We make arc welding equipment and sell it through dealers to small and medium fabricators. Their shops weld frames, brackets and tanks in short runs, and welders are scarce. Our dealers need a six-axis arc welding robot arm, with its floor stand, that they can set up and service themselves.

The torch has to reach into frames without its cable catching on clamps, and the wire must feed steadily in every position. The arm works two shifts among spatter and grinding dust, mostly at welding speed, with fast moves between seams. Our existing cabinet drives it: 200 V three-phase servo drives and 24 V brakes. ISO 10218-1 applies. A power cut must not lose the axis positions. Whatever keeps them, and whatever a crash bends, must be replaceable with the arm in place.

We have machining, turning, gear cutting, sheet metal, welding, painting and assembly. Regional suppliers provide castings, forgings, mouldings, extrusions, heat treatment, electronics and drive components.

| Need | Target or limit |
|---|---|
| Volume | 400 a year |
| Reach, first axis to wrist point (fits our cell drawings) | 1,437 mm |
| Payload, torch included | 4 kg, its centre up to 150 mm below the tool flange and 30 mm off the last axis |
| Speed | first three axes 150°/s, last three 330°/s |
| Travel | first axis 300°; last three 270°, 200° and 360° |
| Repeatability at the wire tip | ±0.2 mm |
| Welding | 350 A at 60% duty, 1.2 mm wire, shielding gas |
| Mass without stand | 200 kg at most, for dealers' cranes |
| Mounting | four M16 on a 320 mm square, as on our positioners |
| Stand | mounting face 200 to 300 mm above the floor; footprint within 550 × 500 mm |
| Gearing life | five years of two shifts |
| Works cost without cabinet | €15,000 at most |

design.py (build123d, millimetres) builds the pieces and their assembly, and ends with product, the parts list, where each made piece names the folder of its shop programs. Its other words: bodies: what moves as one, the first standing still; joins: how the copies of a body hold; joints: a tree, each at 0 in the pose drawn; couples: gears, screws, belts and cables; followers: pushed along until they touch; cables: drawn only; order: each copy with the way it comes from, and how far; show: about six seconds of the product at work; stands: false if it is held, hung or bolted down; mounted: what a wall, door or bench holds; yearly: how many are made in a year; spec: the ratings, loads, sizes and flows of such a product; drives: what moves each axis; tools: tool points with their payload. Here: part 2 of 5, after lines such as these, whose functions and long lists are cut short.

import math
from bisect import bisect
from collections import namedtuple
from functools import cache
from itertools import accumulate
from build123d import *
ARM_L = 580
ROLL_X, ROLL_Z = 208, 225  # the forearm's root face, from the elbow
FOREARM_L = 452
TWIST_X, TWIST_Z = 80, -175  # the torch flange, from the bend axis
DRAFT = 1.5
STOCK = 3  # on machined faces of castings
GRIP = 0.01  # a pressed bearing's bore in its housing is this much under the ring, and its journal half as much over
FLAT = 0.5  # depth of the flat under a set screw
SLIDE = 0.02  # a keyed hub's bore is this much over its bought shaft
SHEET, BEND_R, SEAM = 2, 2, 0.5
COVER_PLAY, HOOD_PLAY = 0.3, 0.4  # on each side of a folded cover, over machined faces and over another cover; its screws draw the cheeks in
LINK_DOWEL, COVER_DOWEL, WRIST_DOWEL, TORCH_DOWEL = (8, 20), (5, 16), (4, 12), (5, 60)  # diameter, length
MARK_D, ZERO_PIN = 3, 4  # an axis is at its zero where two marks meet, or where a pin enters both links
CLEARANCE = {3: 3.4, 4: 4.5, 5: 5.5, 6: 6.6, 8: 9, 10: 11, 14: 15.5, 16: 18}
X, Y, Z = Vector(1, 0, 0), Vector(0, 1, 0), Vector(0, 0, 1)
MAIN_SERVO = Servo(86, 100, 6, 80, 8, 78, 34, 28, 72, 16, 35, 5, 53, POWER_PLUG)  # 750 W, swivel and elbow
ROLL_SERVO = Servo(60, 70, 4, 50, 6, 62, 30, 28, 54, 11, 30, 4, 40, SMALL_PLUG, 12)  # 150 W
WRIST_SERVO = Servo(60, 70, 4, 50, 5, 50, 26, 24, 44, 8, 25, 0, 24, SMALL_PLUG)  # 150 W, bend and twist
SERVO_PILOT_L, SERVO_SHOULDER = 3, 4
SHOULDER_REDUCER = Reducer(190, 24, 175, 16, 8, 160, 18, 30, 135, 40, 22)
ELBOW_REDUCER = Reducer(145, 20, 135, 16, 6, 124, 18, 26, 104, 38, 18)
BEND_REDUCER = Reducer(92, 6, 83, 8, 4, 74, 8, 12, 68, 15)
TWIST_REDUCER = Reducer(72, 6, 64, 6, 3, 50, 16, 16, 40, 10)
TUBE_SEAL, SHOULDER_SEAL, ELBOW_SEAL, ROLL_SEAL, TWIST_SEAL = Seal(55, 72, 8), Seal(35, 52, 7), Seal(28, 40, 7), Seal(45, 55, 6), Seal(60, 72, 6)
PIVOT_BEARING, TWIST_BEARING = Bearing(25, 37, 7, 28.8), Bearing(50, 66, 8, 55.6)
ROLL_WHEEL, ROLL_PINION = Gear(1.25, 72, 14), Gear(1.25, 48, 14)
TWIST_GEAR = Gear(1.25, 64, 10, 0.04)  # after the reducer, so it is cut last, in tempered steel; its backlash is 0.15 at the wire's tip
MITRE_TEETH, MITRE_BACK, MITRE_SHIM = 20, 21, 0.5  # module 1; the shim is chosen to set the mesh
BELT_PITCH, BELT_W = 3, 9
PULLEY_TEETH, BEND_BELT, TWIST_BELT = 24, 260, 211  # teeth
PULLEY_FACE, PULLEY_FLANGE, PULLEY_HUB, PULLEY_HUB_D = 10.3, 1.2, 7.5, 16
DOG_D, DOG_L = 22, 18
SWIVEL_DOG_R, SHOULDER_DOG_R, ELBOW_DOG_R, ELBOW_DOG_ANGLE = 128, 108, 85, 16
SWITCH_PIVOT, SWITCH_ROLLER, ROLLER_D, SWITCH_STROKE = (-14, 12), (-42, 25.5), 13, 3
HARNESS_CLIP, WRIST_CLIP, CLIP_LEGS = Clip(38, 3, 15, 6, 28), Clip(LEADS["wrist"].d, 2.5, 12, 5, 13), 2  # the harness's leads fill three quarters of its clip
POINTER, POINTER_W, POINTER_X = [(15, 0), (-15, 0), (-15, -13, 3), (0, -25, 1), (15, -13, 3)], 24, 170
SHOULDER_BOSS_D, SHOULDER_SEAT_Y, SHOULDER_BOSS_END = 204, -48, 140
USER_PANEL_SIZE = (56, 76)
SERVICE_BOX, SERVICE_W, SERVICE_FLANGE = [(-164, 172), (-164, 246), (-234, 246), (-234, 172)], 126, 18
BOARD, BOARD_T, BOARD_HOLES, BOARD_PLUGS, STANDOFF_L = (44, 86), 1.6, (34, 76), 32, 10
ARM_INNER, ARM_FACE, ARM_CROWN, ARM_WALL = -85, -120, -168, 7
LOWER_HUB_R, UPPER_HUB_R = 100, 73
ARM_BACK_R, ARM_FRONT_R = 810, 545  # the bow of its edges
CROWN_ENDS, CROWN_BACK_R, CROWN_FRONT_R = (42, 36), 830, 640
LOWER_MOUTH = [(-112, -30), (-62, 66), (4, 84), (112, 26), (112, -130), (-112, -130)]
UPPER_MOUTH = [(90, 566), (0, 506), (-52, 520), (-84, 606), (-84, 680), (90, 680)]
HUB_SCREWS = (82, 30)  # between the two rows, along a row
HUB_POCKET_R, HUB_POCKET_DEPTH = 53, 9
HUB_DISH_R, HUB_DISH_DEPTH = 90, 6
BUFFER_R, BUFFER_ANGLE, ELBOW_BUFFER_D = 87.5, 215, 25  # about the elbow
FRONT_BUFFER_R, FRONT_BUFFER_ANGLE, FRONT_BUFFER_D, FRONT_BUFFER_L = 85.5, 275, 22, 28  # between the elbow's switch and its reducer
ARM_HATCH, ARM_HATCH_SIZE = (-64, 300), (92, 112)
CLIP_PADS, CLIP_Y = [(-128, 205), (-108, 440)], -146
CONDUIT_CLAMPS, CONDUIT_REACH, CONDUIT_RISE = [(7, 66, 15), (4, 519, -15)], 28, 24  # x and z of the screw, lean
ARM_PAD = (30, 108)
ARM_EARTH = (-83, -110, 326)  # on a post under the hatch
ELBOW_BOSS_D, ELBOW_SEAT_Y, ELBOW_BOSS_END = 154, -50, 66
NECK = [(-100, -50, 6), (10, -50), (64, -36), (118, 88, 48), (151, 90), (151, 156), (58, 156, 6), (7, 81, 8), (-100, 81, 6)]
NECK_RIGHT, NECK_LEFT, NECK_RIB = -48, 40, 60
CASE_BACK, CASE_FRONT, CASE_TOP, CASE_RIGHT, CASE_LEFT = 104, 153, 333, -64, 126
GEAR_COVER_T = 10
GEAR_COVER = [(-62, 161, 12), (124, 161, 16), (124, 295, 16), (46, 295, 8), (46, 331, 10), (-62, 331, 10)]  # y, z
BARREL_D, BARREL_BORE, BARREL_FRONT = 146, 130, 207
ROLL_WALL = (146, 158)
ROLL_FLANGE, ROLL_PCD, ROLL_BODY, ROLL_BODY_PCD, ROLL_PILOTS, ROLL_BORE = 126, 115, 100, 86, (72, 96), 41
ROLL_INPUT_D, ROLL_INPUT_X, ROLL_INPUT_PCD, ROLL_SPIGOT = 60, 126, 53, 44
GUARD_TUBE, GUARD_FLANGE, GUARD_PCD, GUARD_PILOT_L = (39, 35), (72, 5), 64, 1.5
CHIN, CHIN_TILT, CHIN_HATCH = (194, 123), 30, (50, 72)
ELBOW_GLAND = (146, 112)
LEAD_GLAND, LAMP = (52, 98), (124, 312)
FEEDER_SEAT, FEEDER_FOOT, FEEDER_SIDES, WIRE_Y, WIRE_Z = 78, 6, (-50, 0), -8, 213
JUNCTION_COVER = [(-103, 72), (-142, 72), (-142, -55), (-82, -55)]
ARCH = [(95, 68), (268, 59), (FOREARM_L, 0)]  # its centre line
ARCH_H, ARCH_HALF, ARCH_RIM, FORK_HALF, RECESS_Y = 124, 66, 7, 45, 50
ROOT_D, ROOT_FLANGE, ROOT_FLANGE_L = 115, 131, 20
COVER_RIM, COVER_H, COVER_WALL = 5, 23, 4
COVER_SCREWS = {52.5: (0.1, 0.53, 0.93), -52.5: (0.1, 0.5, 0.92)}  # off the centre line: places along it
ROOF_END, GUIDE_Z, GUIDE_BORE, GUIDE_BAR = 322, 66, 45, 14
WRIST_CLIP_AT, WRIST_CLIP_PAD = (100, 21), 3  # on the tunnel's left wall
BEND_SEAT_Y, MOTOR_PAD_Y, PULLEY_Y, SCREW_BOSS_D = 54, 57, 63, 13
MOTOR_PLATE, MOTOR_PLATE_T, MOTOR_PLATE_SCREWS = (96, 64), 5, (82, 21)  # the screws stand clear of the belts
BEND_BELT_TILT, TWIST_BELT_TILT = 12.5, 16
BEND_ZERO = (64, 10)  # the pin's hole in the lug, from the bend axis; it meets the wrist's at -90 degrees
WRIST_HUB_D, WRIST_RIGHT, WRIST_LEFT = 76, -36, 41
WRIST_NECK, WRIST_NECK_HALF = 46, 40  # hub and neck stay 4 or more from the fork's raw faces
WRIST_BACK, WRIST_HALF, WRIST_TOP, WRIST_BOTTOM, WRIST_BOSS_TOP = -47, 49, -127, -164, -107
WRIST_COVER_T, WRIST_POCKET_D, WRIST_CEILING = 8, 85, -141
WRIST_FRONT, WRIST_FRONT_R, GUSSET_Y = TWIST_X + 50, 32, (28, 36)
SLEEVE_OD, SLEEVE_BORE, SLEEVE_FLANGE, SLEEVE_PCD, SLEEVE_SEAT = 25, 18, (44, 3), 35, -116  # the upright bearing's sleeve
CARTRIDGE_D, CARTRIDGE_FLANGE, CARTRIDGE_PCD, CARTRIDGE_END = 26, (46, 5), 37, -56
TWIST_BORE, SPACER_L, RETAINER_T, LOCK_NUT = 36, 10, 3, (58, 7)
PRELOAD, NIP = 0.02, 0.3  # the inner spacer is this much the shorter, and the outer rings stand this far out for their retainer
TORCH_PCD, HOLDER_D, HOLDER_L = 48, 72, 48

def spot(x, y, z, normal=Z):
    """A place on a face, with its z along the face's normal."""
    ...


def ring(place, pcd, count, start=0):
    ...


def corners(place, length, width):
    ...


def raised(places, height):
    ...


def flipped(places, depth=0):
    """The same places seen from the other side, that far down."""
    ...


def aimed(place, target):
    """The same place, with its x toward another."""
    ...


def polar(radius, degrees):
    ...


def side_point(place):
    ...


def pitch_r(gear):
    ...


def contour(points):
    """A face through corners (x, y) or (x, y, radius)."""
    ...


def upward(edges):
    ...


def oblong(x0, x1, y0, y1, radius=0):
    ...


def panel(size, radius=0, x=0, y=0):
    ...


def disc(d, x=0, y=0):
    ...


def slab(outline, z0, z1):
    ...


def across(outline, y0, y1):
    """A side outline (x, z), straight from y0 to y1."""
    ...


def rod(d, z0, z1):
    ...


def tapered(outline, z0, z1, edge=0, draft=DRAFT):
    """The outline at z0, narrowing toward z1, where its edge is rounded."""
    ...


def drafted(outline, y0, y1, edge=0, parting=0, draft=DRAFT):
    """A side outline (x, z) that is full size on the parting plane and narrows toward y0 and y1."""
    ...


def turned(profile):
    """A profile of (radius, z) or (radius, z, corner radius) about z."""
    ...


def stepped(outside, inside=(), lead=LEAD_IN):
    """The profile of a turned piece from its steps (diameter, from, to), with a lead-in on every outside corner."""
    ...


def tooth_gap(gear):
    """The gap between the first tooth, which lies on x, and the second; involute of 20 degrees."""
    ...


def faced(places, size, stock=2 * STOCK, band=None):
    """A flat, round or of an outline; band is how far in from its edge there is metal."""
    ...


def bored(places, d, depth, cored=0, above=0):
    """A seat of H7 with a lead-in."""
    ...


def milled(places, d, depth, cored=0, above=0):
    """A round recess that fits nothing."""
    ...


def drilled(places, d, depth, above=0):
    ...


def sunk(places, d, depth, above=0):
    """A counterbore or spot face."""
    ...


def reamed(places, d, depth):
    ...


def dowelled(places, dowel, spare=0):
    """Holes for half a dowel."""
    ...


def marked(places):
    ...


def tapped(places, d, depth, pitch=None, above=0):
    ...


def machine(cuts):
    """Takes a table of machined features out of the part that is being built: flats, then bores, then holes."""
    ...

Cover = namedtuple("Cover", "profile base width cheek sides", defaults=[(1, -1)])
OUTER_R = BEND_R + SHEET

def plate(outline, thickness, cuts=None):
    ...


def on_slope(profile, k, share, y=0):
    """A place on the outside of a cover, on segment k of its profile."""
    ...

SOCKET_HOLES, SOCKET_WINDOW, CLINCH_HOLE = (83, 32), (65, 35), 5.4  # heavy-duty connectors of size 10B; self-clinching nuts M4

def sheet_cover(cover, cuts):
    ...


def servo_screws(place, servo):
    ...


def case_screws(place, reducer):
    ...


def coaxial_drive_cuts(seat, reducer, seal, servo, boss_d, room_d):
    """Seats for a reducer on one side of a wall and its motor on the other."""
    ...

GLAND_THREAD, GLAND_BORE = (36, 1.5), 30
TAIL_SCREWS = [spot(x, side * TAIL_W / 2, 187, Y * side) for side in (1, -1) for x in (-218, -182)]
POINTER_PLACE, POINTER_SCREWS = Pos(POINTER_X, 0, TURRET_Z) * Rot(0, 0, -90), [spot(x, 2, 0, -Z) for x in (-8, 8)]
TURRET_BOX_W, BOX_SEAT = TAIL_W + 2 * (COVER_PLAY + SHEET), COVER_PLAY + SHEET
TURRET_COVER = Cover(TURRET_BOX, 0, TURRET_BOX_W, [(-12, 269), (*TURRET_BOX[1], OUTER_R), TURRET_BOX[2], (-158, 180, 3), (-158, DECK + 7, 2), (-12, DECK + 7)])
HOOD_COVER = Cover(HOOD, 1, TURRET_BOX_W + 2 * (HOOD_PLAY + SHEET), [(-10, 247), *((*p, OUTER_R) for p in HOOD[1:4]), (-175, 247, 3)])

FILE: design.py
HOOD_SCREWS = [spot(x, side * TURRET_BOX_W / 2, 255, Y * side) for side in (1, -1) for x in (-142, -124)]
BATTERY_PLACE = spot(-194, TURRET_BOX_W / 2, 220, Y)
BATTERY_SCREWS, BATTERY_SOCKET = corners(BATTERY_PLACE, 62, 34), Pos(0, 10)  # the pack plugs into the box's wall as it is screwed on
SERVICE_COVER = Cover(SERVICE_BOX, 1, SERVICE_W, [SERVICE_BOX[0], *((*p, OUTER_R) for p in SERVICE_BOX[1:3]), SERVICE_BOX[3]])
SERVICE_Y = -(TURRET_BOX_W + SERVICE_W) / 2
SERVICE_PORT, GROMMET_HOLE, DRIVER_HOLE = spot(-199, -TURRET_BOX_W / 2, 219, -Y), 35, 9
SERVICE_SCREWS = [SERVICE_PORT * Pos(x, 12) for x in (-24, 24)]  # and two of the tail's screws, which hold the box to the casting
TORCH_SOCKET_PLACE, GAS_NIPPLE_PLACE = spot(SERVICE_BOX[0][0], -38, 207, X), spot(SERVICE_PORT.position.X, -SERVICE_W / 2, 218, -Y)
IN_SERVICE_BOX = [Pos(0, -SERVICE_Y) * place for place in (SERVICE_PORT, *SERVICE_SCREWS, *raised(TAIL_SCREWS[2:], BOX_SEAT))]
DRIVER_HOLES = raised(IN_SERVICE_BOX[1:], SERVICE_W)
TRAY_HALF, TRAY_W = SERVICE_W / 2 - SHEET - SEAM, SERVICE_BOX[0][0] - SERVICE_BOX[3][0] - 2 * SHEET  # the box's floor, which comes off for wiring
TRAY = Cover([(-TRAY_HALF, 0), (TRAY_HALF, 0)], 0, TRAY_W, [(-TRAY_HALF, 0), (TRAY_HALF, 0), (TRAY_HALF, SERVICE_FLANGE, 2), (-TRAY_HALF, SERVICE_FLANGE, 2)])
TRAY_PLACE = Pos(SERVICE_PORT.position.X, 0, SERVICE_BOX[0][1]) * Rot(0, 0, 90)
TRAY_NUTS = [spot(x, side * TRAY_W / 2, SERVICE_FLANGE - 6, Y * side) for x, side in ((-48, 1), (48, 1), (-48, -1))]
TRAY_SCREWS = raised([TRAY_PLACE * p for p in TRAY_NUTS], SHEET)
TRAY_CUTS = {"nuts": drilled(TRAY_NUTS, CLINCH_HOLE, SHEET)}
SERVICE_BOX_CUTS = {"cable port": drilled(raised(IN_SERVICE_BOX[:1], SHEET), GROMMET_HOLE, SHEET), "screws": drilled(raised(IN_SERVICE_BOX[1:], SHEET) + TRAY_SCREWS, CLEARANCE[4], SHEET),
                    "ways for the driver": drilled(DRIVER_HOLES, DRIVER_HOLE, SHEET),
                    "torch socket": drilled([TORCH_SOCKET_PLACE], 24.4, SHEET), "gas nipple": drilled([GAS_NIPPLE_PLACE], 12.4, SHEET)}
POINTER_COVER, POINTER_CUTS = Cover(POINTER[:2], 0, POINTER_W, POINTER, (1,)), {"screws": drilled(raised(POINTER_SCREWS, SHEET), CLEARANCE[3], SHEET)}
TURRET_BOX_NUTS = SERVICE_SCREWS + HOOD_SCREWS + BATTERY_SCREWS
TURRET_BOX_CUTS = {"cable port": drilled([SERVICE_PORT], GROMMET_HOLE, SHEET), "nuts": drilled(TURRET_BOX_NUTS, CLINCH_HOLE, SHEET),
                   "screws": drilled(raised(TAIL_SCREWS, BOX_SEAT), CLEARANCE[4], SHEET), "battery socket": drilled([BATTERY_PLACE * BATTERY_SOCKET], 12.4, SHEET)}
HOOD_CUTS = {"screws": drilled(raised(HOOD_SCREWS, HOOD_PLAY + SHEET), CLEARANCE[4], SHEET)}
USER_PANEL_OUTLINE = panel(USER_PANEL_SIZE, 6)
USER_SOCKETS, AIR_PORT = [Pos(0, y, SHEET) for y in (-2, 21)], Pos(0, -23, SHEET)
USER_PANEL_CUTS = {"screws": drilled(corners(Pos(0, 0, SHEET), USER_PANEL_SIZE[0] - 11, USER_PANEL_SIZE[1] - 11), CLEARANCE[4], SHEET), "sockets": drilled(USER_SOCKETS, 16.4, SHEET),
                   "air port": drilled([AIR_PORT], 12.4, SHEET)}
BOARD_CUTS = {"screws": drilled(corners(Pos(0, 0, BOARD_T), *BOARD_HOLES), 3.2, BOARD_T)}


def make_turret_box():
    return sheet_cover(TURRET_COVER, TURRET_BOX_CUTS)


def make_motor_hood():
    return sheet_cover(HOOD_COVER, HOOD_CUTS)


def make_service_box():
    return sheet_cover(SERVICE_COVER, SERVICE_BOX_CUTS)


def make_service_floor():
    return sheet_cover(TRAY, TRAY_CUTS)


def make_swivel_pointer():
    return sheet_cover(POINTER_COVER, POINTER_CUTS)


def make_user_panel():
    return plate(USER_PANEL_OUTLINE, SHEET, USER_PANEL_CUTS)


def make_battery_board():
    return plate(panel(BOARD), BOARD_T, BOARD_CUTS)


# ================================================================ upper arm
def arm_outline(inset=0, hubs=(LOWER_HUB_R, UPPER_HUB_R), back=ARM_BACK_R, front=ARM_FRONT_R):
    """Two hubs, joined by two arcs that bow backward."""
    centres, touches, middles = (Vector(0, 0), Vector(0, ARM_L)), [], []
    for radius, side in ((front, 1), (back, -1)):
        near, far = (radius + side * hub for hub in hubs)
        height = (near ** 2 - far ** 2 + ARM_L ** 2) / (2 * ARM_L)
        pole = Vector(math.sqrt(near ** 2 - height ** 2), height)
        touches.append([pole + (centre - pole).normalized() * (radius + side * inset) for centre in centres])
        middles.append(pole - X * (radius + side * inset))
    marks = [touches[0][0], middles[0], touches[0][1], Vector(0, ARM_L + hubs[1] - inset), touches[1][1], middles[1], touches[1][0], Vector(0, inset - hubs[0])]
    return upward([Edge.make_three_point_arc(marks[k], marks[k + 1], marks[(k + 2) % 8]) for k in range(0, 8, 2)])


def arm_roof(wall=0):
    """The raised outer side, between the arm's edge and its flat crown."""
    foot, crown = arm_outline(1.5 * wall), arm_outline(0.4 * wall, CROWN_ENDS, CROWN_BACK_R, CROWN_FRONT_R)
    roof = Solid.make_loft([(Plane.XZ.offset(-y) * face).outer_wire() for face, y in ((foot, ARM_FACE), (crown, ARM_CROWN + wall))], ruled=True)
    return roof.fillet(14 - wall, roof.faces().sort_by(Axis.Y)[0].edges())


def sector_pocket():
    """One of the three pockets in the upper hub, on x."""
    with BuildSketch() as pocket:
        Circle(HUB_POCKET_R)
        Polygon((10, 0), *[(10 + polar(90, a)[0], polar(90, a)[1]) for a in (-60, 0, 60)], align=None, mode=Mode.INTERSECT)
        fillet(pocket.vertices(), 5)
    return pocket.face()


def hub_dish():
    """The lower hub's face inside its rim."""
    with BuildSketch() as dish:
        Circle(HUB_DISH_R)
        add(Pos(0, -4) * contour(LOWER_MOUTH), mode=Mode.INTERSECT)
        fillet([corner for corner in dish.vertices() if corner.Y > 1], 14)
    return dish.face()


LOWER_HUB, UPPER_HUB = spot(0, ARM_FACE, 0, -Y), spot(0, ARM_FACE, ARM_L, -Y)
OUTPUT_Y = SHOULDER_SEAT_Y - SHOULDER_REDUCER.reach  # both reducers' output faces
HUB_T, HUB_SINK = OUTPUT_Y - ARM_FACE, 17
SHOULDER_OUTPUT = [Pos(i * HUB_SCREWS[0] / 2, j * HUB_SCREWS[1]) for i in (-1, 1) for j in (-1, 0, 1)]
ELBOW_OUTPUT = ring(Location(), 84, 3)
ELBOW_OUTPUT_SMALL = [Rot(0, 0, a + b) * Pos(28, 0) for a in (0, 120, 240) for b in (-30, -10, 10, 30)]
SHOULDER_DOWEL, ELBOW_DOWEL = (aimed(place, Location()) for place in (Pos(0, -52), Pos(-39, 0)))
HUB_DOWELS = flipped([LOWER_HUB * SHOULDER_DOWEL, UPPER_HUB * ELBOW_DOWEL], HUB_T)
POCKET_FLOOR = UPPER_HUB * Pos(0, 0, -HUB_POCKET_DEPTH)
ARM_HATCH_PLACE = spot(ARM_HATCH[0], ARM_INNER, ARM_HATCH[1], Y)
ARM_HATCH_SCREWS = corners(Location(), ARM_HATCH_SIZE[0] - 14, ARM_HATCH_SIZE[1] - 14)
SWITCH_REACH = [math.sqrt((dog_r + (DOG_D + ROLLER_D) / 2 - SWITCH_STROKE) ** 2 - SWITCH_ROLLER[0] ** 2) + SWITCH_ROLLER[1] for dog_r in (SHOULDER_DOG_R, ELBOW_DOG_R)]
SWITCH_PLACES = [spot(0, ARM_INNER, z, Y) * Rot(0, 0, angle) * Pos(0, -reach) for z, angle, reach in zip((0, ARM_L), (-8, 184), SWITCH_REACH)]
HUB_VENTS = [LOWER_HUB * Pos(0, 0, -HUB_DISH_DEPTH), UPPER_HUB]
SWITCH_SCREWS = [place * Pos(x, -10) for place in SWITCH_PLACES for x in (-17, 17)]
ARM_BUFFER_PLACE = spot(0, ARM_INNER, ARM_L, Y) * Pos(*polar(BUFFER_R, -BUFFER_ANGLE))
FRONT_BUFFER_PLACE = spot(0, ARM_INNER, ARM_L, Y) * Pos(*polar(FRONT_BUFFER_R, -FRONT_BUFFER_ANGLE))
CLIP_PLACES = [spot(x, CLIP_Y, z, -Y) * Rot(0, 0, turn) for (x, z), turn in zip(CLIP_PADS, (184, 166))]
CONDUIT_CLAMP_PLACES = [spot(x, y, z, -Y) * Rot(0, 0, 180 + lean) for (x, z, lean), y in zip(CONDUIT_CLAMPS, (ARM_FACE + HUB_DISH_DEPTH, ARM_FACE))]
ARM_EARTH_PLACE = spot(*ARM_EARTH, Y)
ARM_CUTS = {
    "shoulder pilot": bored([spot(0, ARM_INNER, 0, Y)], SHOULDER_REDUCER.output, ARM_INNER - OUTPUT_Y, above=STOCK),
    "elbow pilot": bored([spot(0, ARM_INNER, ARM_L, Y)], ELBOW_REDUCER.output, ARM_INNER - OUTPUT_Y, above=STOCK),
    "hatch screws": tapped([ARM_HATCH_PLACE * p for p in ARM_HATCH_SCREWS], 4, ARM_WALL + 2),
    "switch screws": tapped(SWITCH_SCREWS, 4, ARM_WALL + 2), "switch leads": drilled(SWITCH_PLACES, 8, ARM_WALL + 2), "buffers": tapped([ARM_BUFFER_PLACE, FRONT_BUFFER_PLACE], 12, 21),
    "hub dish": faced([LOWER_HUB * Pos(0, 0, -HUB_DISH_DEPTH)], hub_dish(), HUB_DISH_DEPTH + 2),
    "shoulder screws": drilled([LOWER_HUB * p for p in SHOULDER_OUTPUT], CLEARANCE[14], HUB_T + 3),
    "shoulder screws' heads": sunk([LOWER_HUB * p for p in SHOULDER_OUTPUT], 25, HUB_SINK),
    "hub pockets": faced(ring(POCKET_FLOOR, 0, 3), sector_pocket(), HUB_POCKET_DEPTH + 2),
    "elbow screws": drilled([POCKET_FLOOR * p for p in ELBOW_OUTPUT], CLEARANCE[10], HUB_T - HUB_POCKET_DEPTH + 3),
    "small elbow screws": drilled([POCKET_FLOOR * p for p in ELBOW_OUTPUT_SMALL], CLEARANCE[5], HUB_T - HUB_POCKET_DEPTH + 3),
    "grease ways": drilled(HUB_VENTS, 4, HUB_T + 1), "grease plugs": tapped(HUB_VENTS, 6, 9),
    "clip screws": tapped(CLIP_PLACES, 5, 10), "conduit clamps": tapped(CONDUIT_CLAMP_PLACES, 6, 14),
    "earth face": sunk([ARM_EARTH_PLACE], 20, 0, above=STOCK), "earth screw": tapped([ARM_EARTH_PLACE], 6, 14), "dowels": dowelled(HUB_DOWELS, LINK_DOWEL)}


@cache
def upper_arm_body():
    with BuildPart() as arm:
        add(arm_roof())
        for mouth in (LOWER_MOUTH, UPPER_MOUTH):  # the roof's ends lean back from the hubs
            add(Plane.XZ * Solid.make_loft([(Pos(0, 0, -y) * contour(mouth)).outer_wire().offset_2d(grow, Kind.INTERSECTION) for y, grow in ((ARM_FACE + 1, -0.2), (ARM_CROWN - 1, 11))], ruled=True), mode=Mode.SUBTRACT)
        add(drafted(arm_outline(), ARM_FACE, ARM_INNER, edge=4, parting=ARM_FACE))
        add([drafted(disc(19, x, z), CLIP_Y, ARM_FACE, edge=1.5, parting=ARM_FACE, draft=3) for x, z in [*CLIP_PADS, ARM_PAD]])
    return arm.part


@cache
def upper_arm_room():
    """The conduit's tunnel, with core prints at both mouths and at the hatch."""
    with BuildPart() as room:
        add(arm_roof(ARM_WALL) & drafted(oblong(-200, 150, 10, ARM_L - 5), ARM_CROWN, ARM_FACE + 1, parting=ARM_FACE + 1, draft=4))
        add(across((arm_outline(ARM_WALL + 1) & oblong(-200, 150, 92, ARM_L - 100)).face(), ARM_FACE, ARM_INNER - ARM_WALL))
        add([across(disc(19, x, z), ARM_CROWN, ARM_INNER) for x, z in CLIP_PADS], mode=Mode.SUBTRACT)
        add(drafted(panel([v - 30 for v in ARM_HATCH_SIZE], 10, *ARM_HATCH), -100, ARM_INNER + 25, parting=-100))
        add(drafted(disc(19, *ARM_EARTH[::2]), ARM_CROWN, ARM_EARTH[1] + 2, parting=ARM_CROWN), mode=Mode.SUBTRACT)
    return room.part


def make_upper_arm():
    with BuildPart() as arm:
        add(upper_arm_body())
        add(upper_arm_room(), mode=Mode.SUBTRACT)
        machine(ARM_CUTS)
    return arm.part


ARM_HATCH_OUTLINE = panel(ARM_HATCH_SIZE, 6)
ARM_HATCH_CUTS = {"screws": drilled(raised(ARM_HATCH_SCREWS, SHEET), CLEARANCE[4], SHEET)}


def make_arm_hatch():
    return plate(ARM_HATCH_OUTLINE, SHEET, ARM_HATCH_CUTS)


# ================================================================ elbow housing
ELBOW_SEAT = spot(0, ELBOW_SEAT_Y, 0, -Y)
ROLL_AXIS = spot(0, 0, ROLL_Z, X)  # its z counts like the housing's x
ROLL_SERVO_Y = pitch_r(ROLL_WHEEL) + pitch_r(ROLL_PINION)
CASE_FACE = spot(CASE_BACK, 0, ROLL_Z, -X)
GEAR_COVER_SCREWS = [Pos(y, ROLL_Z - z) for y, z in ((-50, 173), (-52, 321), (36, 321), (113, 284), (113, 172), (42, 171))]
GEAR_COVER_DOWELS = [Pos(y, ROLL_Z - z) for y, z in ((-8, 322), (92, 171))]
ROLL_BODY_SCREWS = ring(spot(ROLL_WALL[0], 0, ROLL_Z, -X), ROLL_BODY_PCD, 8, 22.5)
CHIN_PLACE = spot(CHIN[0], 0, CHIN[1], Vector(polar(1, -CHIN_TILT)[0], 0, polar(1, -CHIN_TILT)[1]))
CHIN_SCREWS = corners(Location(), CHIN_HATCH[0] - 11, CHIN_HATCH[1] - 11)
ELBOW_GLAND_PLACE = spot(ELBOW_GLAND[0], NECK_RIGHT, ELBOW_GLAND[1], -Y)
LEAD_GLANDS = [spot(LEAD_GLAND[0], NECK_LEFT + 2, LEAD_GLAND[1], Y), on_slope([p[:2] for p in NECK], 6, 0.42, 20) * Pos(0, 0, -1)]
LAMP_PLACE = spot(LAMP[0], CASE_RIGHT, LAMP[1], -Y)
PLUG_PLACE = spot(CASE_FRONT - 6, 100, 240, X)
FEEDER_PLACE = spot(0, -4, FEEDER_SEAT)
FEEDER_SCREWS = corners(Pos(-66, 24), 20, 20)
JUNCTION_SEATS = (NECK_RIGHT + BOX_SEAT, NECK_LEFT - BOX_SEAT)  # rebates, in which the cover lies flush with the neck
JUNCTION_SCREWS = [spot(-91, y, z, Y * math.copysign(1, y)) for y in JUNCTION_SEATS for z in (-34, 56)]
ROLL_NIPPLE, ROLL_VENT, ROLL_DRAIN = spot(143, CASE_RIGHT, 300, -Y), spot(125, CASE_LEFT, ROLL_Z, Y), spot(135, CASE_RIGHT, 285, -Y)
ELBOW_FILL, ELBOW_DOG = spot(0, ELBOW_SEAT_Y + 23, -ELBOW_BOSS_D / 2, -Z), ELBOW_SEAT * Pos(*polar(ELBOW_DOG_R, ELBOW_DOG_ANGLE))
ELBOW_CUTS = {
    **coaxial_drive_cuts(ELBOW_SEAT, ELBOW_REDUCER, ELBOW_SEAL, MAIN_SERVO, ELBOW_BOSS_D, 128),
    "gland": tapped([ELBOW_GLAND_PLACE], GLAND_THREAD[0], 12, GLAND_THREAD[1]), "lamp": tapped([LAMP_PLACE], 16, 12, 1.5),
    "dog face": faced([ELBOW_DOG], 32), "dog": tapped([ELBOW_DOG], 12, 21),
    "elbow grease way": drilled([ELBOW_FILL], 4, 18), "elbow grease plug": tapped([ELBOW_FILL], 6, 9),
    "gland seat": sunk(LEAD_GLANDS[1:], 40, 0, above=2), "lead glands": tapped(LEAD_GLANDS, 25, 12, 1.5),
    "junction rebates": faced([spot(JUNCTION_COVER[3][0] - 19, y, 15, Y * math.copysign(1, y)) for y in JUNCTION_SEATS], panel((40, 160), 11), BOX_SEAT + 1),
    "junction screws": tapped(JUNCTION_SCREWS, 4, 10.5), "grease nipple and plugs": tapped([ROLL_NIPPLE, ROLL_VENT, ROLL_DRAIN], 6, 12),
    "zero mark": marked([spot(BARREL_FRONT - 6, -BARREL_D / 2, ROLL_Z, -Y)]),
    "cover face": faced([CASE_FACE * Pos(31, -32)], panel((214, 198), 12)),
    "cover screws": tapped([CASE_FACE * p for p in GEAR_COVER_SCREWS], 5, 12), "cover dowels": dowelled([CASE_FACE * p for p in GEAR_COVER_DOWELS], COVER_DOWEL),
    "seat of the reducer screws": faced([spot(ROLL_WALL[0], 0, ROLL_Z, -X)], 97, band=18),
    "barrel face": faced([spot(BARREL_FRONT, 0, ROLL_Z + 3, X)], panel((172, 210), 12), band=50),
    "roll reducer face": faced([ROLL_AXIS * Pos(0, 0, ROLL_WALL[1])], ROLL_BODY + 6, band=24),
    "roll reducer pilot": bored([ROLL_AXIS * Pos(0, 0, ROLL_WALL[1])], ROLL_PILOTS[0], 13, cored=64),
    "roll reducer screws": drilled(flipped(ROLL_BODY_SCREWS, ROLL_WALL[1] - ROLL_WALL[0]), CLEARANCE[5], 13),
    "plug face": faced([PLUG_PLACE], 42), "inspection plug": tapped([PLUG_PLACE], 30, 10, 1.5),
    "feeder seat": faced([FEEDER_PLACE * Pos(-44, 0)], panel((84, 124), 11)), "feeder screws": tapped([FEEDER_PLACE * p for p in FEEDER_SCREWS], 6, 12),
    "hatch face": faced([CHIN_PLACE], panel((CHIN_HATCH[0] + 26, CHIN_HATCH[1] + 34), 11)), "hatch screws": tapped([CHIN_PLACE * p for p in CHIN_SCREWS], 4, 8)}


def along_roll(solid):
    return ROLL_AXIS * solid


@cache
def elbow_boss():
    return drafted(disc(ELBOW_BOSS_D), ELBOW_SEAT_Y - STOCK, ELBOW_BOSS_END, edge=2.5)


def on_chin(*points):
    """Corners (along the chin, out of it, radius) as corners of a side outline."""
    return contour([(*tuple((CHIN_PLACE * Pos(u, 0, v)).position)[::2], *rest) for u, v, *rest in points])

@cache
def elbow_body():
    barrel, front = BARREL_D / 2, BARREL_FRONT + 5
    with BuildPart() as elbow:
        add(drafted(contour(NECK), NECK_RIGHT, NECK_RIB, edge=2))
        add(drafted(contour([(-120, -70), (35, -70), (108, 101, 40), (140, 104, 8), (140, 170), (-120, 170)]), NECK_LEFT, NECK_RIB + 1, parting=NECK_RIB + 1), mode=Mode.SUBTRACT)
        add(elbow_boss())
        add([drafted(disc(56, *ELBOW_GLAND), NECK_RIGHT, 0, edge=1), drafted(disc(52, *LEAD_GLAND), NECK_LEFT - 2, NECK_LEFT + 2, parting=NECK_LEFT - 2, draft=5)])  # pads for the glands
        add([drafted(oblong(x, x + 6, 144, 205, 2), CASE_RIGHT - 6, CASE_RIGHT + 4, edge=1.5, parting=CASE_RIGHT + 4, draft=3) for x in (124, 142)])  # ribs under the barrel
        add(drafted(contour([(6, -70), (10, -90, 3), (26, -86, 3), (30, -64)]), -45, 0, edge=2))  # lug by which the joint is zeroed
        add(drafted(disc(27, *side_point(ELBOW_DOG)), ELBOW_SEAT_Y - STOCK, 0, edge=1))  # boss for the dog
        add(drafted(oblong(CASE_BACK - 5, CASE_FRONT + 1, 140, CASE_TOP, 6), CASE_RIGHT, 48, edge=4))
        add(drafted(oblong(CASE_BACK - 5.5, CASE_FRONT, 157, 299, 7), 0, CASE_LEFT, edge=3.5, draft=1.1))
        add(along_roll(turned([(0, 112), (60, 112), (80, 122, 4), (80, 150, 4), (barrel, 158, 4), (barrel, front + 5), (0, front + 5)])))
        add(drafted(oblong(145, front + 8, ROLL_Z, CASE_TOP - 12, 5), -56, 56, edge=4))
        add(drafted(contour([(140, 97), (183, 97, 4), (front + 8, 161), (front + 8, 200), (140, 200)]), -42, 42, edge=3))  # chin
        add(drafted(oblong(-150, front, -150, 400), -150, 150), mode=Mode.INTERSECT)
    return elbow.part


@cache
def elbow_neck_room():
    """The cable ways in the neck and the elbow motor's room, with their core prints."""
    seat = ELBOW_SEAT_Y + ELBOW_REDUCER.back + ELBOW_REDUCER.setback + STOCK
    with BuildPart() as room:
        add(across(contour([(16, 78, 4), (40, 20), (78, 14), (113, 97, 45), (166, 106, 4), (166, 140, 4), (136, 140), (92, 149, 3), (62, 149, 4)]), NECK_RIGHT + 7, NECK_LEFT - 7))
        add(across(oblong(143, 170, 90, 150), NECK_RIGHT, -35), mode=Mode.SUBTRACT)
        add(drafted(oblong(-128, -40, -42, 60, 6), NECK_RIGHT + 10, NECK_LEFT - 10))
        add([across(disc(ELBOW_BOSS_D + 2), -60, 60), across(disc(28, *side_point(ELBOW_DOG)), -60, -18)], mode=Mode.SUBTRACT)
        add(drafted(disc(138), 0, ELBOW_BOSS_END + 30) + across(disc(137), seat, 1))
        add([across(contour([(-90, -18), (-50, -18), (-50, 18), (-90, 18)]), 4, 28), across(contour([(30, 50), (52, 28), (82, 58), (60, 80)]), 4, 28)])
        add(drafted(on_chin((-13, -45, 4), (13, -45, 4), (13, 24, 4), (-13, 24, 4)), -24, 24))
        add(drafted(disc(GLAND_BORE + 1, *ELBOW_GLAND), NECK_RIGHT - 25, -30, parting=-30))
    return room.part


@cache
def roll_gear_room():
    """The roll gears' room and the barrel's bore, with their core prints."""
    back, front = CASE_BACK - 30, ROLL_WALL[0] - STOCK
    with BuildPart() as room:
        add([along_roll(rod(99, back, front)), along_roll(slab(panel((100, 84), 30, 66, 0), back, front - 2))])
        add(along_roll(slab(oblong(-55, 26, 20, 88, 10), back, front + 3) - rod(94, front - 1, 200)))
        add(along_roll(slab(oblong(-55, 26, 60, 101, 8), CASE_BACK + 16, front + 2.5)))
        add([along_roll(rod(64, back, 180)), along_roll(turned([(0, ROLL_WALL[1] + STOCK), (BARREL_BORE / 2, ROLL_WALL[1] + STOCK, 4), (BARREL_BORE / 2, 250), (0, 250)]))])
        add(drafted(oblong(back + 4, 245, 100, 400), -150, 150), mode=Mode.INTERSECT)
    return room.part


@cache
def elbow_reducer_room():
    depth = ELBOW_REDUCER.back + 2 - STOCK
    return drafted(disc(ELBOW_REDUCER.body - 2 * STOCK), ELBOW_SEAT_Y - 5, ELBOW_SEAT_Y + depth, parting=ELBOW_SEAT_Y - 5)


def make_elbow_housing():
    with BuildPart() as elbow:
        add(elbow_body())
        for room in (elbow_neck_room(), roll_gear_room(), elbow_reducer_room()):
            add(room, mode=Mode.SUBTRACT)
        machine(ELBOW_CUTS)
    return elbow.part


COVER_TOP = Pos(0, 0, GEAR_COVER_T)
ROLL_SERVO_SEAT = COVER_TOP * Pos(ROLL_SERVO_Y, 0)
GUARD_SCREWS = ring(Location(), GUARD_PCD, 3, 60)
ROLL_SEAL_DEPTH = ROLL_SEAL.width + 2  # the guard tube's pilot follows the seal into its bore
GEAR_COVER_OUTLINE = contour([(y, ROLL_Z - z, r) for y, z, r in GEAR_COVER])
GEAR_COVER_CUTS = {"motor pilot": bored([ROLL_SERVO_SEAT], ROLL_SERVO.pilot, GEAR_COVER_T + 0.5), "seal": bored([COVER_TOP], ROLL_SEAL.bore, ROLL_SEAL_DEPTH),
                   "hub's way": milled(raised([COVER_TOP], -ROLL_SEAL_DEPTH), ROLL_SEAL.shaft + 3, GEAR_COVER_T - ROLL_SEAL_DEPTH + 0.5),
                   "dowels": reamed([COVER_TOP * p for p in GEAR_COVER_DOWELS], COVER_DOWEL[0], GEAR_COVER_T + 0.1),
                   "motor screws": tapped(servo_screws(ROLL_SERVO_SEAT, ROLL_SERVO), 4, GEAR_COVER_T + 1.5),
                   "tube screws": tapped([COVER_TOP * p for p in GUARD_SCREWS], 4, GEAR_COVER_T + 1.5),
                   "screws": drilled([COVER_TOP * p for p in GEAR_COVER_SCREWS], CLEARANCE[5], GEAR_COVER_T),
                   "screws' heads": sunk([COVER_TOP * p for p in GEAR_COVER_SCREWS], 10, 4)}
CHIN_HATCH_OUTLINE = panel(CHIN_HATCH, 5)
CHIN_HATCH_CUTS = {"screws": drilled(raised(CHIN_SCREWS, SHEET), CLEARANCE[4], SHEET)}
JUNCTION_Y = (NECK_RIGHT + NECK_LEFT) / 2
JUNCTION = Cover(JUNCTION_COVER, 1, NECK_LEFT - NECK_RIGHT, [(-82, 72), *((*p, OUTER_R) for p in JUNCTION_COVER[1:3]), JUNCTION_COVER[3]])
JUNCTION_CUTS = {"screws": drilled([Pos(0, -JUNCTION_Y) * p for p in raised(JUNCTION_SCREWS, BOX_SEAT)], CLEARANCE[4], SHEET)}


def make_roll_gear_cover():
    return plate(GEAR_COVER_OUTLINE, GEAR_COVER_T, GEAR_COVER_CUTS)


def make_chin_hatch():
    return plate(CHIN_HATCH_OUTLINE, SHEET, CHIN_HATCH_CUTS)


def make_junction_cover():
    return sheet_cover(JUNCTION, JUNCTION_CUTS)


# ================================================================ forearm
ARCH_LINE = Edge.make_three_point_arc(*ARCH)


def beside_arch(share, offset):
    return ARCH_LINE.position_at(share) + Z.cross(ARCH_LINE.tangent_at(share)) * offset


def arch_outline(height):
    half = height / 2
    marks = [beside_arch(0, -half), beside_arch(0.5, -half), beside_arch(1, -half), ARCH_LINE.position_at(1) + ARCH_LINE.tangent_at(1) * half,
             beside_arch(1, half), beside_arch(0.5, half), beside_arch(0, half), ARCH_LINE.position_at(0) - ARCH_LINE.tangent_at(0) * half]
    return upward([Edge.make_three_point_arc(marks[k], marks[k + 1], marks[(k + 2) % 8]) for k in range(0, 8, 2)])


BEND_CENTRES, TWIST_CENTRES = ((teeth - PULLEY_TEETH) * BELT_PITCH / 2 for teeth in (BEND_BELT, TWIST_BELT))
COVER_SCREW_POINTS = [tuple(beside_arch(share, offset))[:2] for offset, shares in COVER_SCREWS.items() for share in shares]
SIDES = (1, -1)  # left for the bend drive, right for the twist drive
MOTOR_PADS = {side: spot(FOREARM_L - polar(centres, tilt)[0], side * MOTOR_PAD_Y, polar(centres, tilt)[1], Y * side)
              for side, centres, tilt in ((1, BEND_CENTRES, BEND_BELT_TILT), (-1, TWIST_CENTRES, TWIST_BELT_TILT))}
PAD_SCREWS = [place for side in SIDES for place in corners(MOTOR_PADS[side], *MOTOR_PLATE_SCREWS)]
TINE_SEATS = {side: spot(FOREARM_L, side * BEND_SEAT_Y, 0, Y * side) for side in SIDES}
COVER_SCREW_PLACES = [spot(x, side * ARCH_HALF, z, Y * side) for side in SIDES for x, z in COVER_SCREW_POINTS]
ROOT_FACE = spot(0, 0, 0, -X)
ROOT_SCREWS, ROLL_DOWEL = ring(ROOT_FACE, ROLL_PCD, 8, 22.5), Pos(ROLL_PCD / 2, 0)
TUNNEL_HALF, FLANGE_SCREW = FORK_HALF - 0.5, spot(13, -ROOT_FLANGE / 2, 0, -Y)
WRIST_CLIP_PLACE = spot(WRIST_CLIP_AT[0], TUNNEL_HALF - WRIST_CLIP_PAD, WRIST_CLIP_AT[1], -Y) * Rot(0, 0, -90)
WRIST_CLIP_HOLES = [spot(WRIST_CLIP_AT[0], side * RECESS_Y, WRIST_CLIP_AT[1], Y * side) for side in SIDES]
FOREARM_CUTS = {
    "left rim": faced([spot(0, ARCH_HALF, 0, Y)], arch_outline(ARCH_H + 6).mirror(Plane.XZ), band=20),
    "right rim": faced([spot(0, -ARCH_HALF, 0, -Y)], arch_outline(ARCH_H + 6), band=20),
    "cover screws": tapped(COVER_SCREW_PLACES, 4, 10),
    "motor pads": sunk(PAD_SCREWS, 15, 0, above=STOCK + 1), "motor plate screws": tapped(PAD_SCREWS, 4, 8.5),
    "tine faces": faced(list(TINE_SEATS.values()), 100, band=18),
    "tine bores": bored(list(TINE_SEATS.values()), BEND_REDUCER.body, 10, cored=BEND_REDUCER.body - 8),
    "tine screws": tapped([place for seat in TINE_SEATS.values() for place in case_screws(seat, BEND_REDUCER)], 4, 10.5),
    "clip screw": tapped(WRIST_CLIP_HOLES[:1], WRIST_CLIP.screw, 10), "way for the clip's screw": drilled(WRIST_CLIP_HOLES[1:], 10, 8),
    "root face": faced([ROOT_FACE], ROOT_FLANGE + 6, band=28), "root pilot": bored([ROOT_FACE], ROLL_PILOTS[1], 5, cored=70),
    "zero mark": marked([spot(5, -ROOT_FLANGE / 2, 0, -Y)]), "flange screw": tapped([FLANGE_SCREW], 4, 7.5),
    "zero pin": reamed([spot(FOREARM_L + BEND_ZERO[0], -61, BEND_ZERO[1], -Y)], ZERO_PIN, 17),
    "root screws": tapped(ROOT_SCREWS, 5, 12), "root dowel": dowelled([ROOT_FACE * ROLL_DOWEL], COVER_DOWEL)}


@cache
def forearm_body():
    raw, root, flange = ARCH_HALF + 2.5, ROOT_D / 2, ROOT_FLANGE / 2
    with BuildPart() as forearm:
        add(spot(0, 0, 0, X) * turned([(0, -10), (flange, -10), (flange, ROOT_FLANGE_L, 6), (root, ROOT_FLANGE_L + 14, 10), (root, 300), (0, 300)]))
        add(drafted(contour([(-5, -90), (120, -90), (196, -12, 100), (290, 4), (290, 90), (-5, 90)]), -80, 80), mode=Mode.INTERSECT)  # the scoop
        add(drafted(arch_outline(ARCH_H), -raw, raw, draft=1.2))
        for side in SIDES:
            floor, top = side * RECESS_Y, side * raw
            add(drafted(arch_outline(ARCH_H - 2 * ARCH_RIM), floor, top + side, edge=3, parting=top + side), mode=Mode.SUBTRACT)
            add([drafted(disc(SCREW_BOSS_D, *point), floor - side, top, parting=floor - side) for point in COVER_SCREW_POINTS])
            add([drafted(disc(SCREW_BOSS_D, *side_point(place)), floor - side, side * (MOTOR_PAD_Y + 2), parting=floor - side) for place in corners(MOTOR_PADS[side], *MOTOR_PLATE_SCREWS)])
            add(drafted(disc(96, FOREARM_L), floor - side, side * (BEND_SEAT_Y + 2), parting=floor - side, draft=5))
            add(drafted(oblong(FOREARM_L + 56, FOREARM_L + 71, 0, 24, 4), side * FORK_HALF, side * 61, edge=2, parting=side * FORK_HALF))  # lugs on the tips
    return forearm.part


def cable_guide():
    """A hoop of round section over the torch cable. It is open below, to leave the fork free for the cable's slack"""
    hoop = Solid.revolve(disc(GUIDE_BAR, 0, (GUIDE_BORE + GUIDE_BAR) / 2), 180, Axis.X)
    return Pos(ROOF_END + 3, 0, GUIDE_Z) * hoop.fillet(5, [edge for face in hoop.faces().filter_by(GeomType.PLANE) for edge in face.edges()])


@cache
def forearm_room():
    """The cable tunnel, the fork and the motors' room, with their core prints."""
    with BuildPart() as room:
        add(spot(0, 0, 0, X) * slab((disc(ROOT_D - 13) & oblong(-TUNNEL_HALF, TUNNEL_HALF, -60, 33, 10)).face(), 22, 240))
        add(spot(0, 0, 0, X) * (turned([(40, 140), (50.8, 140), (50.8, 149, 4), (66, 149), (66, 168), (40, 168)]) & slab(oblong(-20, 20, -70, 0), 120, 170)))  # a rounded lip for the torch cable's bight
        add(spot(0, 0, 0, X) * rod(84, -40, 30) & drafted(oblong(-35, 40, -60, 60), -60, 60))
        add(drafted(contour([(224, -85, 5), (FOREARM_L + 100, -85, 5), (FOREARM_L + 100, 135, 5), (ROOF_END, 135, 5), (ROOF_END, 104, 3), (272, 114), (224, 120, 5)]), -FORK_HALF, FORK_HALF))
        add([cable_guide(), spot(ROOF_END - 18, 0, GUIDE_Z, X) * slab(oblong(-12, 12, GUIDE_BORE / 2 + 6, 44), 0, 17)], mode=Mode.SUBTRACT)
        add(WRIST_CLIP_PLACE * tapered(disc(17), -WRIST_CLIP_PAD - 3, 0, edge=1, draft=5), mode=Mode.SUBTRACT)
        add(across((arch_outline(ARCH_H - 13) & oblong(0, 218, 40, 140)).face(), -TUNNEL_HALF, TUNNEL_HALF))
        add([slab(panel((76, 38), 8, MOTOR_PADS[side].position.X + side * 13, -side * 23), 25, 45) for side in SIDES])  # ways for the fingers to the motors' plugs
        for side in SIDES:
            add(drafted(panel((68, 65), 5, *side_point(MOTOR_PADS[side])), side * 35, side * 80, parting=side * 35))
            add(drafted(disc(BEND_REDUCER.body - 5, FOREARM_L), side * 35, side * 80, parting=side * 35))
    return room.part


def make_forearm():
    with BuildPart() as forearm:
        add(forearm_body())
        add(forearm_room(), mode=Mode.SUBTRACT)
        machine(FOREARM_CUTS)
    return forearm.part


def cover_crown(wall=0):
    """The raised part of a forearm cover: a band between two round ends."""
    with BuildSketch() as crown:
        add(arch_outline(98 - 2 * wall))
        with Locations(ARCH[0], ARCH[2]):
            Circle(55 - wall)
        fillet(crown.vertices(), 14 + wall)
    return crown.face()


@cache
def forearm_cover_body():
    """The right cover, lying on its rim."""
    with BuildPart() as cover:
        add(tapered(arch_outline(ARCH_H - 3), -2, COVER_RIM, edge=2, draft=3))
        add(tapered(cover_crown(), COVER_RIM - 1, COVER_H, edge=7, draft=4))
        add([tapered(disc(19, *point), COVER_H + 1, COVER_RIM, draft=5) for point in COVER_SCREW_POINTS], mode=Mode.SUBTRACT)
    return cover.part


@cache
def forearm_cover_room():
    """Its hollow, with the core's print."""
    inside = tapered(cover_crown(COVER_WALL), -2, COVER_H - COVER_WALL + 0.4, edge=3, draft=3) + tapered(cover_crown(COVER_WALL), -2, -14, draft=3)
    return inside.cut(*[slab(disc(25, *point), -15, COVER_H) for point in COVER_SCREW_POINTS])


def forearm_cover_cuts(side):
    points = [(x, -side * z) for x, z in COVER_SCREW_POINTS]
    rim = arch_outline(ARCH_H + 2)
    return {"rim": faced([spot(0, 0, 0, -Z)], rim.mirror(Plane.XZ) if side < 0 else rim, 4, band=26),
            "screws": drilled([spot(*point, 0, -Z) for point in points], CLEARANCE[4], COVER_RIM)}


def forearm_cover_casting(side):
    return [shape if side < 0 else shape.mirror(Plane.XZ) for shape in (forearm_cover_body(), forearm_cover_room())]


def forearm_cover(side):
    with BuildPart() as cover:
        body, room = forearm_cover_casting(side)
        add(body)
        add(room, mode=Mode.SUBTRACT)
        machine(forearm_cover_cuts(side))
    return cover.part


def make_left_forearm_cover():
    return forearm_cover(1)


def make_right_forearm_cover():
    return forearm_cover(-1)


PLATE_TOP, MOTOR_PLATE_OUTLINE = Pos(0, 0, MOTOR_PLATE_T), panel(MOTOR_PLATE, 8)
MOTOR_PLATE_SLOTS = [place * panel((CLEARANCE[4] + 3, CLEARANCE[4]), CLEARANCE[4] / 2) for place in corners(Location(), *MOTOR_PLATE_SCREWS)]  # to tension the belt
MOTOR_PLATE_CUTS = {"pilot": drilled([PLATE_TOP], WRIST_SERVO.pilot + 0.2, MOTOR_PLATE_T), "motor screws": tapped(servo_screws(PLATE_TOP, WRIST_SERVO), 4, MOTOR_PLATE_T + 1.5)}


def make_motor_plate():
    with BuildPart() as part:
        with BuildSketch():
            add(MOTOR_PLATE_OUTLINE)
            add(MOTOR_PLATE_SLOTS, mode=Mode.SUBTRACT)
        extrude(amount=MOTOR_PLATE_T)
        machine(MOTOR_PLATE_CUTS)
    return part.part


# ================================================================ wrist
HUB_RIGHT, HUB_LEFT = spot(0, WRIST_RIGHT, 0, -Y), spot(0, WRIST_LEFT, 0, Y)
BEND_OUTPUT_Y = BEND_SEAT_Y - BEND_REDUCER.reach
BEND_OUTPUT = [Rot(0, 0, a) * Pos(29, 0) for a in (0, 45, 135, 180, 225, 315)]
BEND_DOWEL, BEND_DOWEL_SINK = Pos(0, -29), 1  # sunk this much over half its length, it passes the fork as the wrist goes in
BEND_DOWEL_SEAT = spot(0, BEND_OUTPUT_Y, BEND_DOWEL.position.Y, Y)
BEND_SINK = BEND_OUTPUT_Y - 14 - WRIST_RIGHT
WRIST_UNDERSIDE = spot(0, 0, WRIST_BOTTOM, -Z)
TWIST_SEAT, TWIST_BEARING_SEAT = spot(0, 0, WRIST_CEILING, -Z), spot(TWIST_X, 0, WRIST_CEILING, -Z)
BEARING_STACK = 2 * TWIST_BEARING.width + SPACER_L
WRIST_COVER_SCREWS = [Pos(x, side * y) for x, y in ((-37, 38), (TWIST_X / 2, 38), (TWIST_X + 35, 35)) for side in SIDES]
WRIST_COVER_DOWELS = [Pos(TWIST_X / 2, side * 27) for side in SIDES]
RETAINER_SCREWS, SLEEVE_SCREWS = ring(Location(), 75, 4, 45), ring(Location(), SLEEVE_PCD, 3, 30)
SLEEVE_FACE, MITRE_FILL, WRIST_ZERO = spot(0, 0, SLEEVE_SEAT, -Z), spot(0, 0, WRIST_HUB_D / 2), spot(BEND_ZERO[1], -WRIST_NECK_HALF - 1, -BEND_ZERO[0], -Y)
BOSS_SCREW = Pos(TWIST_X + 4, 0, WRIST_BOSS_TOP) * Rot(DRAFT, 0, 0) * Pos(0, -36.5)  # ties down the torch cable's sleeve
CARTRIDGE_SCREWS = ring(Location(), CARTRIDGE_PCD, 4, 45)
WRIST_VENT, WRIST_NIPPLE = (spot(30, side * WRIST_HALF, -135, Y * side) for side in SIDES)
WRIST_CUTS = {
    "underside": faced([WRIST_UNDERSIDE * Pos(TWIST_X / 2, 0)], panel((194, 116), 12)),
    "gear rooms": milled([WRIST_UNDERSIDE, WRIST_UNDERSIDE * Pos(TWIST_X, 0)], WRIST_POCKET_D, WRIST_CEILING - WRIST_BOTTOM, cored=-2 * STOCK),
    "reducer pilot": bored([TWIST_SEAT], TWIST_REDUCER.body, SLEEVE_SEAT - WRIST_CEILING, cored=-2 * STOCK),
    "twist bearings": bored([TWIST_BEARING_SEAT], TWIST_BEARING.outside - GRIP, BEARING_STACK - NIP, cored=54),
    "lock nut's way": milled([TWIST_BEARING_SEAT * Pos(0, 0, NIP - BEARING_STACK)], 60, 10, cored=54),
    "sleeve's mouth": bored([SLEEVE_FACE], SLEEVE_OD, 4, cored=19), "sleeve": reamed([SLEEVE_FACE], SLEEVE_OD, -SLEEVE_SEAT),
    "sleeve screws": tapped([SLEEVE_FACE * p for p in SLEEVE_SCREWS], 3, 7.5),
    "reducer screws": tapped(case_screws(TWIST_SEAT, TWIST_REDUCER), 3, 7.5),
    "retainer screws": tapped([TWIST_BEARING_SEAT * p for p in RETAINER_SCREWS], 3, 7.5),
    "cover screws": tapped([WRIST_UNDERSIDE * p for p in WRIST_COVER_SCREWS], 4, 10), "cover dowels": dowelled([WRIST_UNDERSIDE * p for p in WRIST_COVER_DOWELS], WRIST_DOWEL),
    "right hub face": faced([HUB_RIGHT], WRIST_HUB_D + 4, 9), "cartridge": bored([HUB_RIGHT], CARTRIDGE_D, 50, cored=18),
    "cartridge screws": tapped([HUB_RIGHT * p for p in CARTRIDGE_SCREWS], 3, 8.5),
    "bend screws' heads": sunk([HUB_RIGHT * p for p in BEND_OUTPUT], 8, BEND_SINK),
    "left hub face": faced([HUB_LEFT], WRIST_HUB_D + 4), "bend pilot": bored([HUB_LEFT], BEND_REDUCER.output, WRIST_LEFT - BEND_OUTPUT_Y, cored=16),
    "bend screws": drilled([HUB_LEFT * Pos(0, 0, BEND_OUTPUT_Y - WRIST_LEFT) * p for p in BEND_OUTPUT], CLEARANCE[4], 15),
    "bend dowel": dowelled([BEND_DOWEL_SEAT], WRIST_DOWEL, BEND_DOWEL_SINK),
    "zero pin": reamed([WRIST_ZERO], ZERO_PIN, 8), "boss screw": tapped([BOSS_SCREW], 4, 7.5),
    "grease ways": drilled([WRIST_NIPPLE, WRIST_VENT, MITRE_FILL], 4, 27), "grease ports": drilled([spot(30, side * 26, WRIST_CEILING, -Z) for side in SIDES], 4, 8),
    "grease nipple and plugs": tapped([WRIST_NIPPLE, WRIST_VENT, MITRE_FILL], 6, 9)}


@cache
def wrist_body():
    neck = WRIST_NECK / 2
    with BuildPart() as wrist:
        add(drafted(oblong(WRIST_BACK, TWIST_X + 70, WRIST_BOTTOM - 4, WRIST_TOP, 5), -WRIST_HALF, WRIST_HALF, edge=3))
        add(slab(contour([(-60, -50), (WRIST_FRONT - 1.5, -50, WRIST_FRONT_R), (WRIST_FRONT, 0), (WRIST_FRONT - 1.5, 50, WRIST_FRONT_R), (-60, 50)]), -180, -100), mode=Mode.INTERSECT)
        for side in SIDES:
            add(drafted(oblong(-30, 8, WRIST_BOTTOM + 5, WRIST_TOP - 6, 3), side * 45.5, side * 50, parting=side * 50, draft=8), mode=Mode.SUBTRACT)
        add(drafted(contour([(WRIST_BACK + 2, -135), (52, -135), (neck, -86, 25), (neck, -10), (-neck, -10), (-neck, -86, 25)]), -WRIST_NECK_HALF, WRIST_NECK_HALF, edge=3))
        add(drafted(disc(WRIST_HUB_D), WRIST_RIGHT - STOCK, WRIST_LEFT + STOCK))
        add(WRIST_ZERO * tapered(disc(12), -3, 0, draft=5))
        add(Pos(TWIST_X, 0) * rod(84, -135, -100) & drafted(oblong(0, 140, -140, WRIST_BOSS_TOP), -60, 60))
        for side in SIDES:
            add(drafted(contour([(15, -32), (27, -32), (72, -118), (72, -135), (15, -135)]), side * GUSSET_Y[0], side * GUSSET_Y[1], parting=side * GUSSET_Y[0], draft=3))
    return wrist.part


@cache
def wrist_room():
    """The gear rooms and shaft ways as cored, with their core prints."""
    pocket = WRIST_POCKET_D - 2 * STOCK
    with BuildPart() as room:
        add(slab(disc(pocket) + oblong(0, TWIST_X, -10, 10) + disc(pocket, TWIST_X), -200, WRIST_CEILING - STOCK))
        add([rod(TWIST_REDUCER.body - 2 * STOCK, -150, SLEEVE_SEAT - STOCK), rod(SLEEVE_OD - 2 * STOCK, -150, 0), Pos(TWIST_X, 0) * rod(54, -150, -80)])
        add(drafted(oblong(-80, 150, -192, 20), -60, 60), mode=Mode.INTERSECT)
        add(drafted(disc(20), WRIST_RIGHT - 22, WRIST_LEFT + 22, draft=1.2))
    return room.part


def make_wrist_body():
    with BuildPart() as wrist:
        add(wrist_body())
        add(wrist_room(), mode=Mode.SUBTRACT)
        machine(WRIST_CUTS)
    return wrist.part


WRIST_COVER_TOP, COVER_HALF = Pos(0, 0, WRIST_COVER_T), WRIST_HALF - 1
WRIST_COVER_OUTLINE = contour([(WRIST_BACK + 1, -COVER_HALF, 10), (WRIST_FRONT - 2, -COVER_HALF, WRIST_FRONT_R - 1), (WRIST_FRONT - 2, COVER_HALF, WRIST_FRONT_R - 1), (WRIST_BACK + 1, COVER_HALF, 10)])
RETAINER_OUTLINE = disc(83)
WRIST_COVER_CUTS = {"seal": bored([WRIST_COVER_TOP * Pos(TWIST_X, 0)], TWIST_SEAL.bore, TWIST_SEAL.width),
                    "shaft's way": milled([Pos(TWIST_X, 0, WRIST_COVER_T - TWIST_SEAL.width)], TWIST_SEAL.shaft + 3, WRIST_COVER_T - TWIST_SEAL.width + 0.5),
                    "screws": drilled([WRIST_COVER_TOP * p for p in WRIST_COVER_SCREWS], CLEARANCE[4], WRIST_COVER_T),
                    "screws' heads": sunk([WRIST_COVER_TOP * p for p in WRIST_COVER_SCREWS], 8, 4),
                    "dowels": reamed([WRIST_COVER_TOP * p for p in WRIST_COVER_DOWELS], WRIST_DOWEL[0], WRIST_COVER_T + 0.5),
                    "zero mark": marked([spot(WRIST_FRONT - 2, 0, WRIST_COVER_T / 2, X)])}
RETAINER_CUTS = {"bore": drilled([Pos(0, 0, RETAINER_T)], 61, RETAINER_T), "screws": drilled(raised(RETAINER_SCREWS, RETAINER_T), CLEARANCE[3], RETAINER_T)}


def make_wrist_cover():
    return plate(WRIST_COVER_OUTLINE, WRIST_COVER_T, WRIST_COVER_CUTS)


def make_bearing_retainer():
    return plate(RETAINER_OUTLINE, RETAINER_T, RETAINER_CUTS)


# ================================================================ turned pieces and gears
def lathe_part(profile, cuts=None, teeth=None, keyway=None):
    """A turned profile; teeth is (gear, from), keyway is (width, bore)."""
    with BuildPart() as part:
        with BuildSketch(Plane.XZ):
            Polygon(*profile, align=None)
        revolve(axis=Axis.Z)
        if keyway:
            with BuildSketch(Plane.XY.offset(-1)):
                Rectangle(keyway_top(*keyway), keyway[0], align=(Align.MIN, Align.CENTER))
            extrude(amount=60, mode=Mode.SUBTRACT)
        machine(cuts or {})
        if teeth:
            gear, start = teeth
            with PolarLocations(0, gear.teeth):
                add(slab(tooth_gap(gear), start - 0.1, start + gear.width + 0.1), mode=Mode.SUBTRACT)
    return part.part


def flats(*heights, length=8, depth=FLAT):
    """On the +x side of a shaft of 8."""
    return {"flats": faced([spot(WRIST_SERVO.shaft / 2 - depth, 0, z, X) for z in heights], panel((16, length), 2.5), depth + FLAT)}


def keyway_top(width, bore):
    return bore / 2 + width / 2 - 0.2


def blank_d(gear):
    return gear.module * (gear.teeth + 2)


def pinion_span(gear, servo):
    """Where a pinion's teeth start and end, from its motor's flange; it stands a little over the shaft's end."""
    return servo.shaft_l + 0.5 - gear.width, servo.shaft_l + 0.5


def pinion_profile(gear, servo):
    start, end = pinion_span(gear, servo)
    return stepped([(servo.shaft + 11, SERVO_SHOULDER, start), (blank_d(gear), start, end)], [(servo.shaft + SLIDE, SERVO_SHOULDER, end)])


WHEEL_Z, WHEEL_WEB, WHEEL_BORE, TWIST_SPIGOT = 162, 8, 66, 14
WHEEL_SCREWS = ring(Pos(0, 0, WHEEL_WEB), 80, 6)
ROLL_WHEEL_SCREWS = ring(Pos(0, 0, ROLL_WHEEL.width), ROLL_INPUT_PCD, 6)
TWIST_PINION_SCREWS = ring(Pos(0, 0, TWIST_GEAR.width), 28, 6)
TWIST_GEAR_Z = WRIST_CEILING - TWIST_REDUCER.reach - TWIST_GEAR.width - TWIST_Z  # above the torch flange
TWIST_BEARING_Z = WRIST_CEILING - NIP - TWIST_Z
TWIST_THREAD = (TWIST_BEARING_Z + BEARING_STACK, TWIST_BEARING_Z + BEARING_STACK + LOCK_NUT[1] + 1)
TORCH_SCREWS, TORCH_PIN = ring(spot(0, 0, 0, -Z), TORCH_PCD, 4, 45), spot(-TORCH_PCD / 2, 0, 0, -Z)  # one dowel clocks flange, holder and torch
TORCH_PIN_END = (TORCH_DOWEL[1] - HOLDER_L + 2) / 2
CARTRIDGE_SEAT, CARTRIDGE_L = -WRIST_RIGHT, -CARTRIDGE_END
UPRIGHT_FOOT, SHAFT_NOSE, DRIVE_FLAT = WRIST_CEILING + TWIST_REDUCER.back + 10, 9, 1
UPRIGHT_SEAT = MITRE_BACK + MITRE_SHIM  # the upright bearing, from the bend axis
PIVOT_T, PIVOT_SHOULDER = BEND_REDUCER.flange_t, CARTRIDGE_L - BEND_SEAT_Y
PULLEY_L = PULLEY_FACE + 2 * PULLEY_FLANGE + PULLEY_HUB
GUARD_L = ROLL_X - CASE_BACK + GEAR_COVER_T + 12
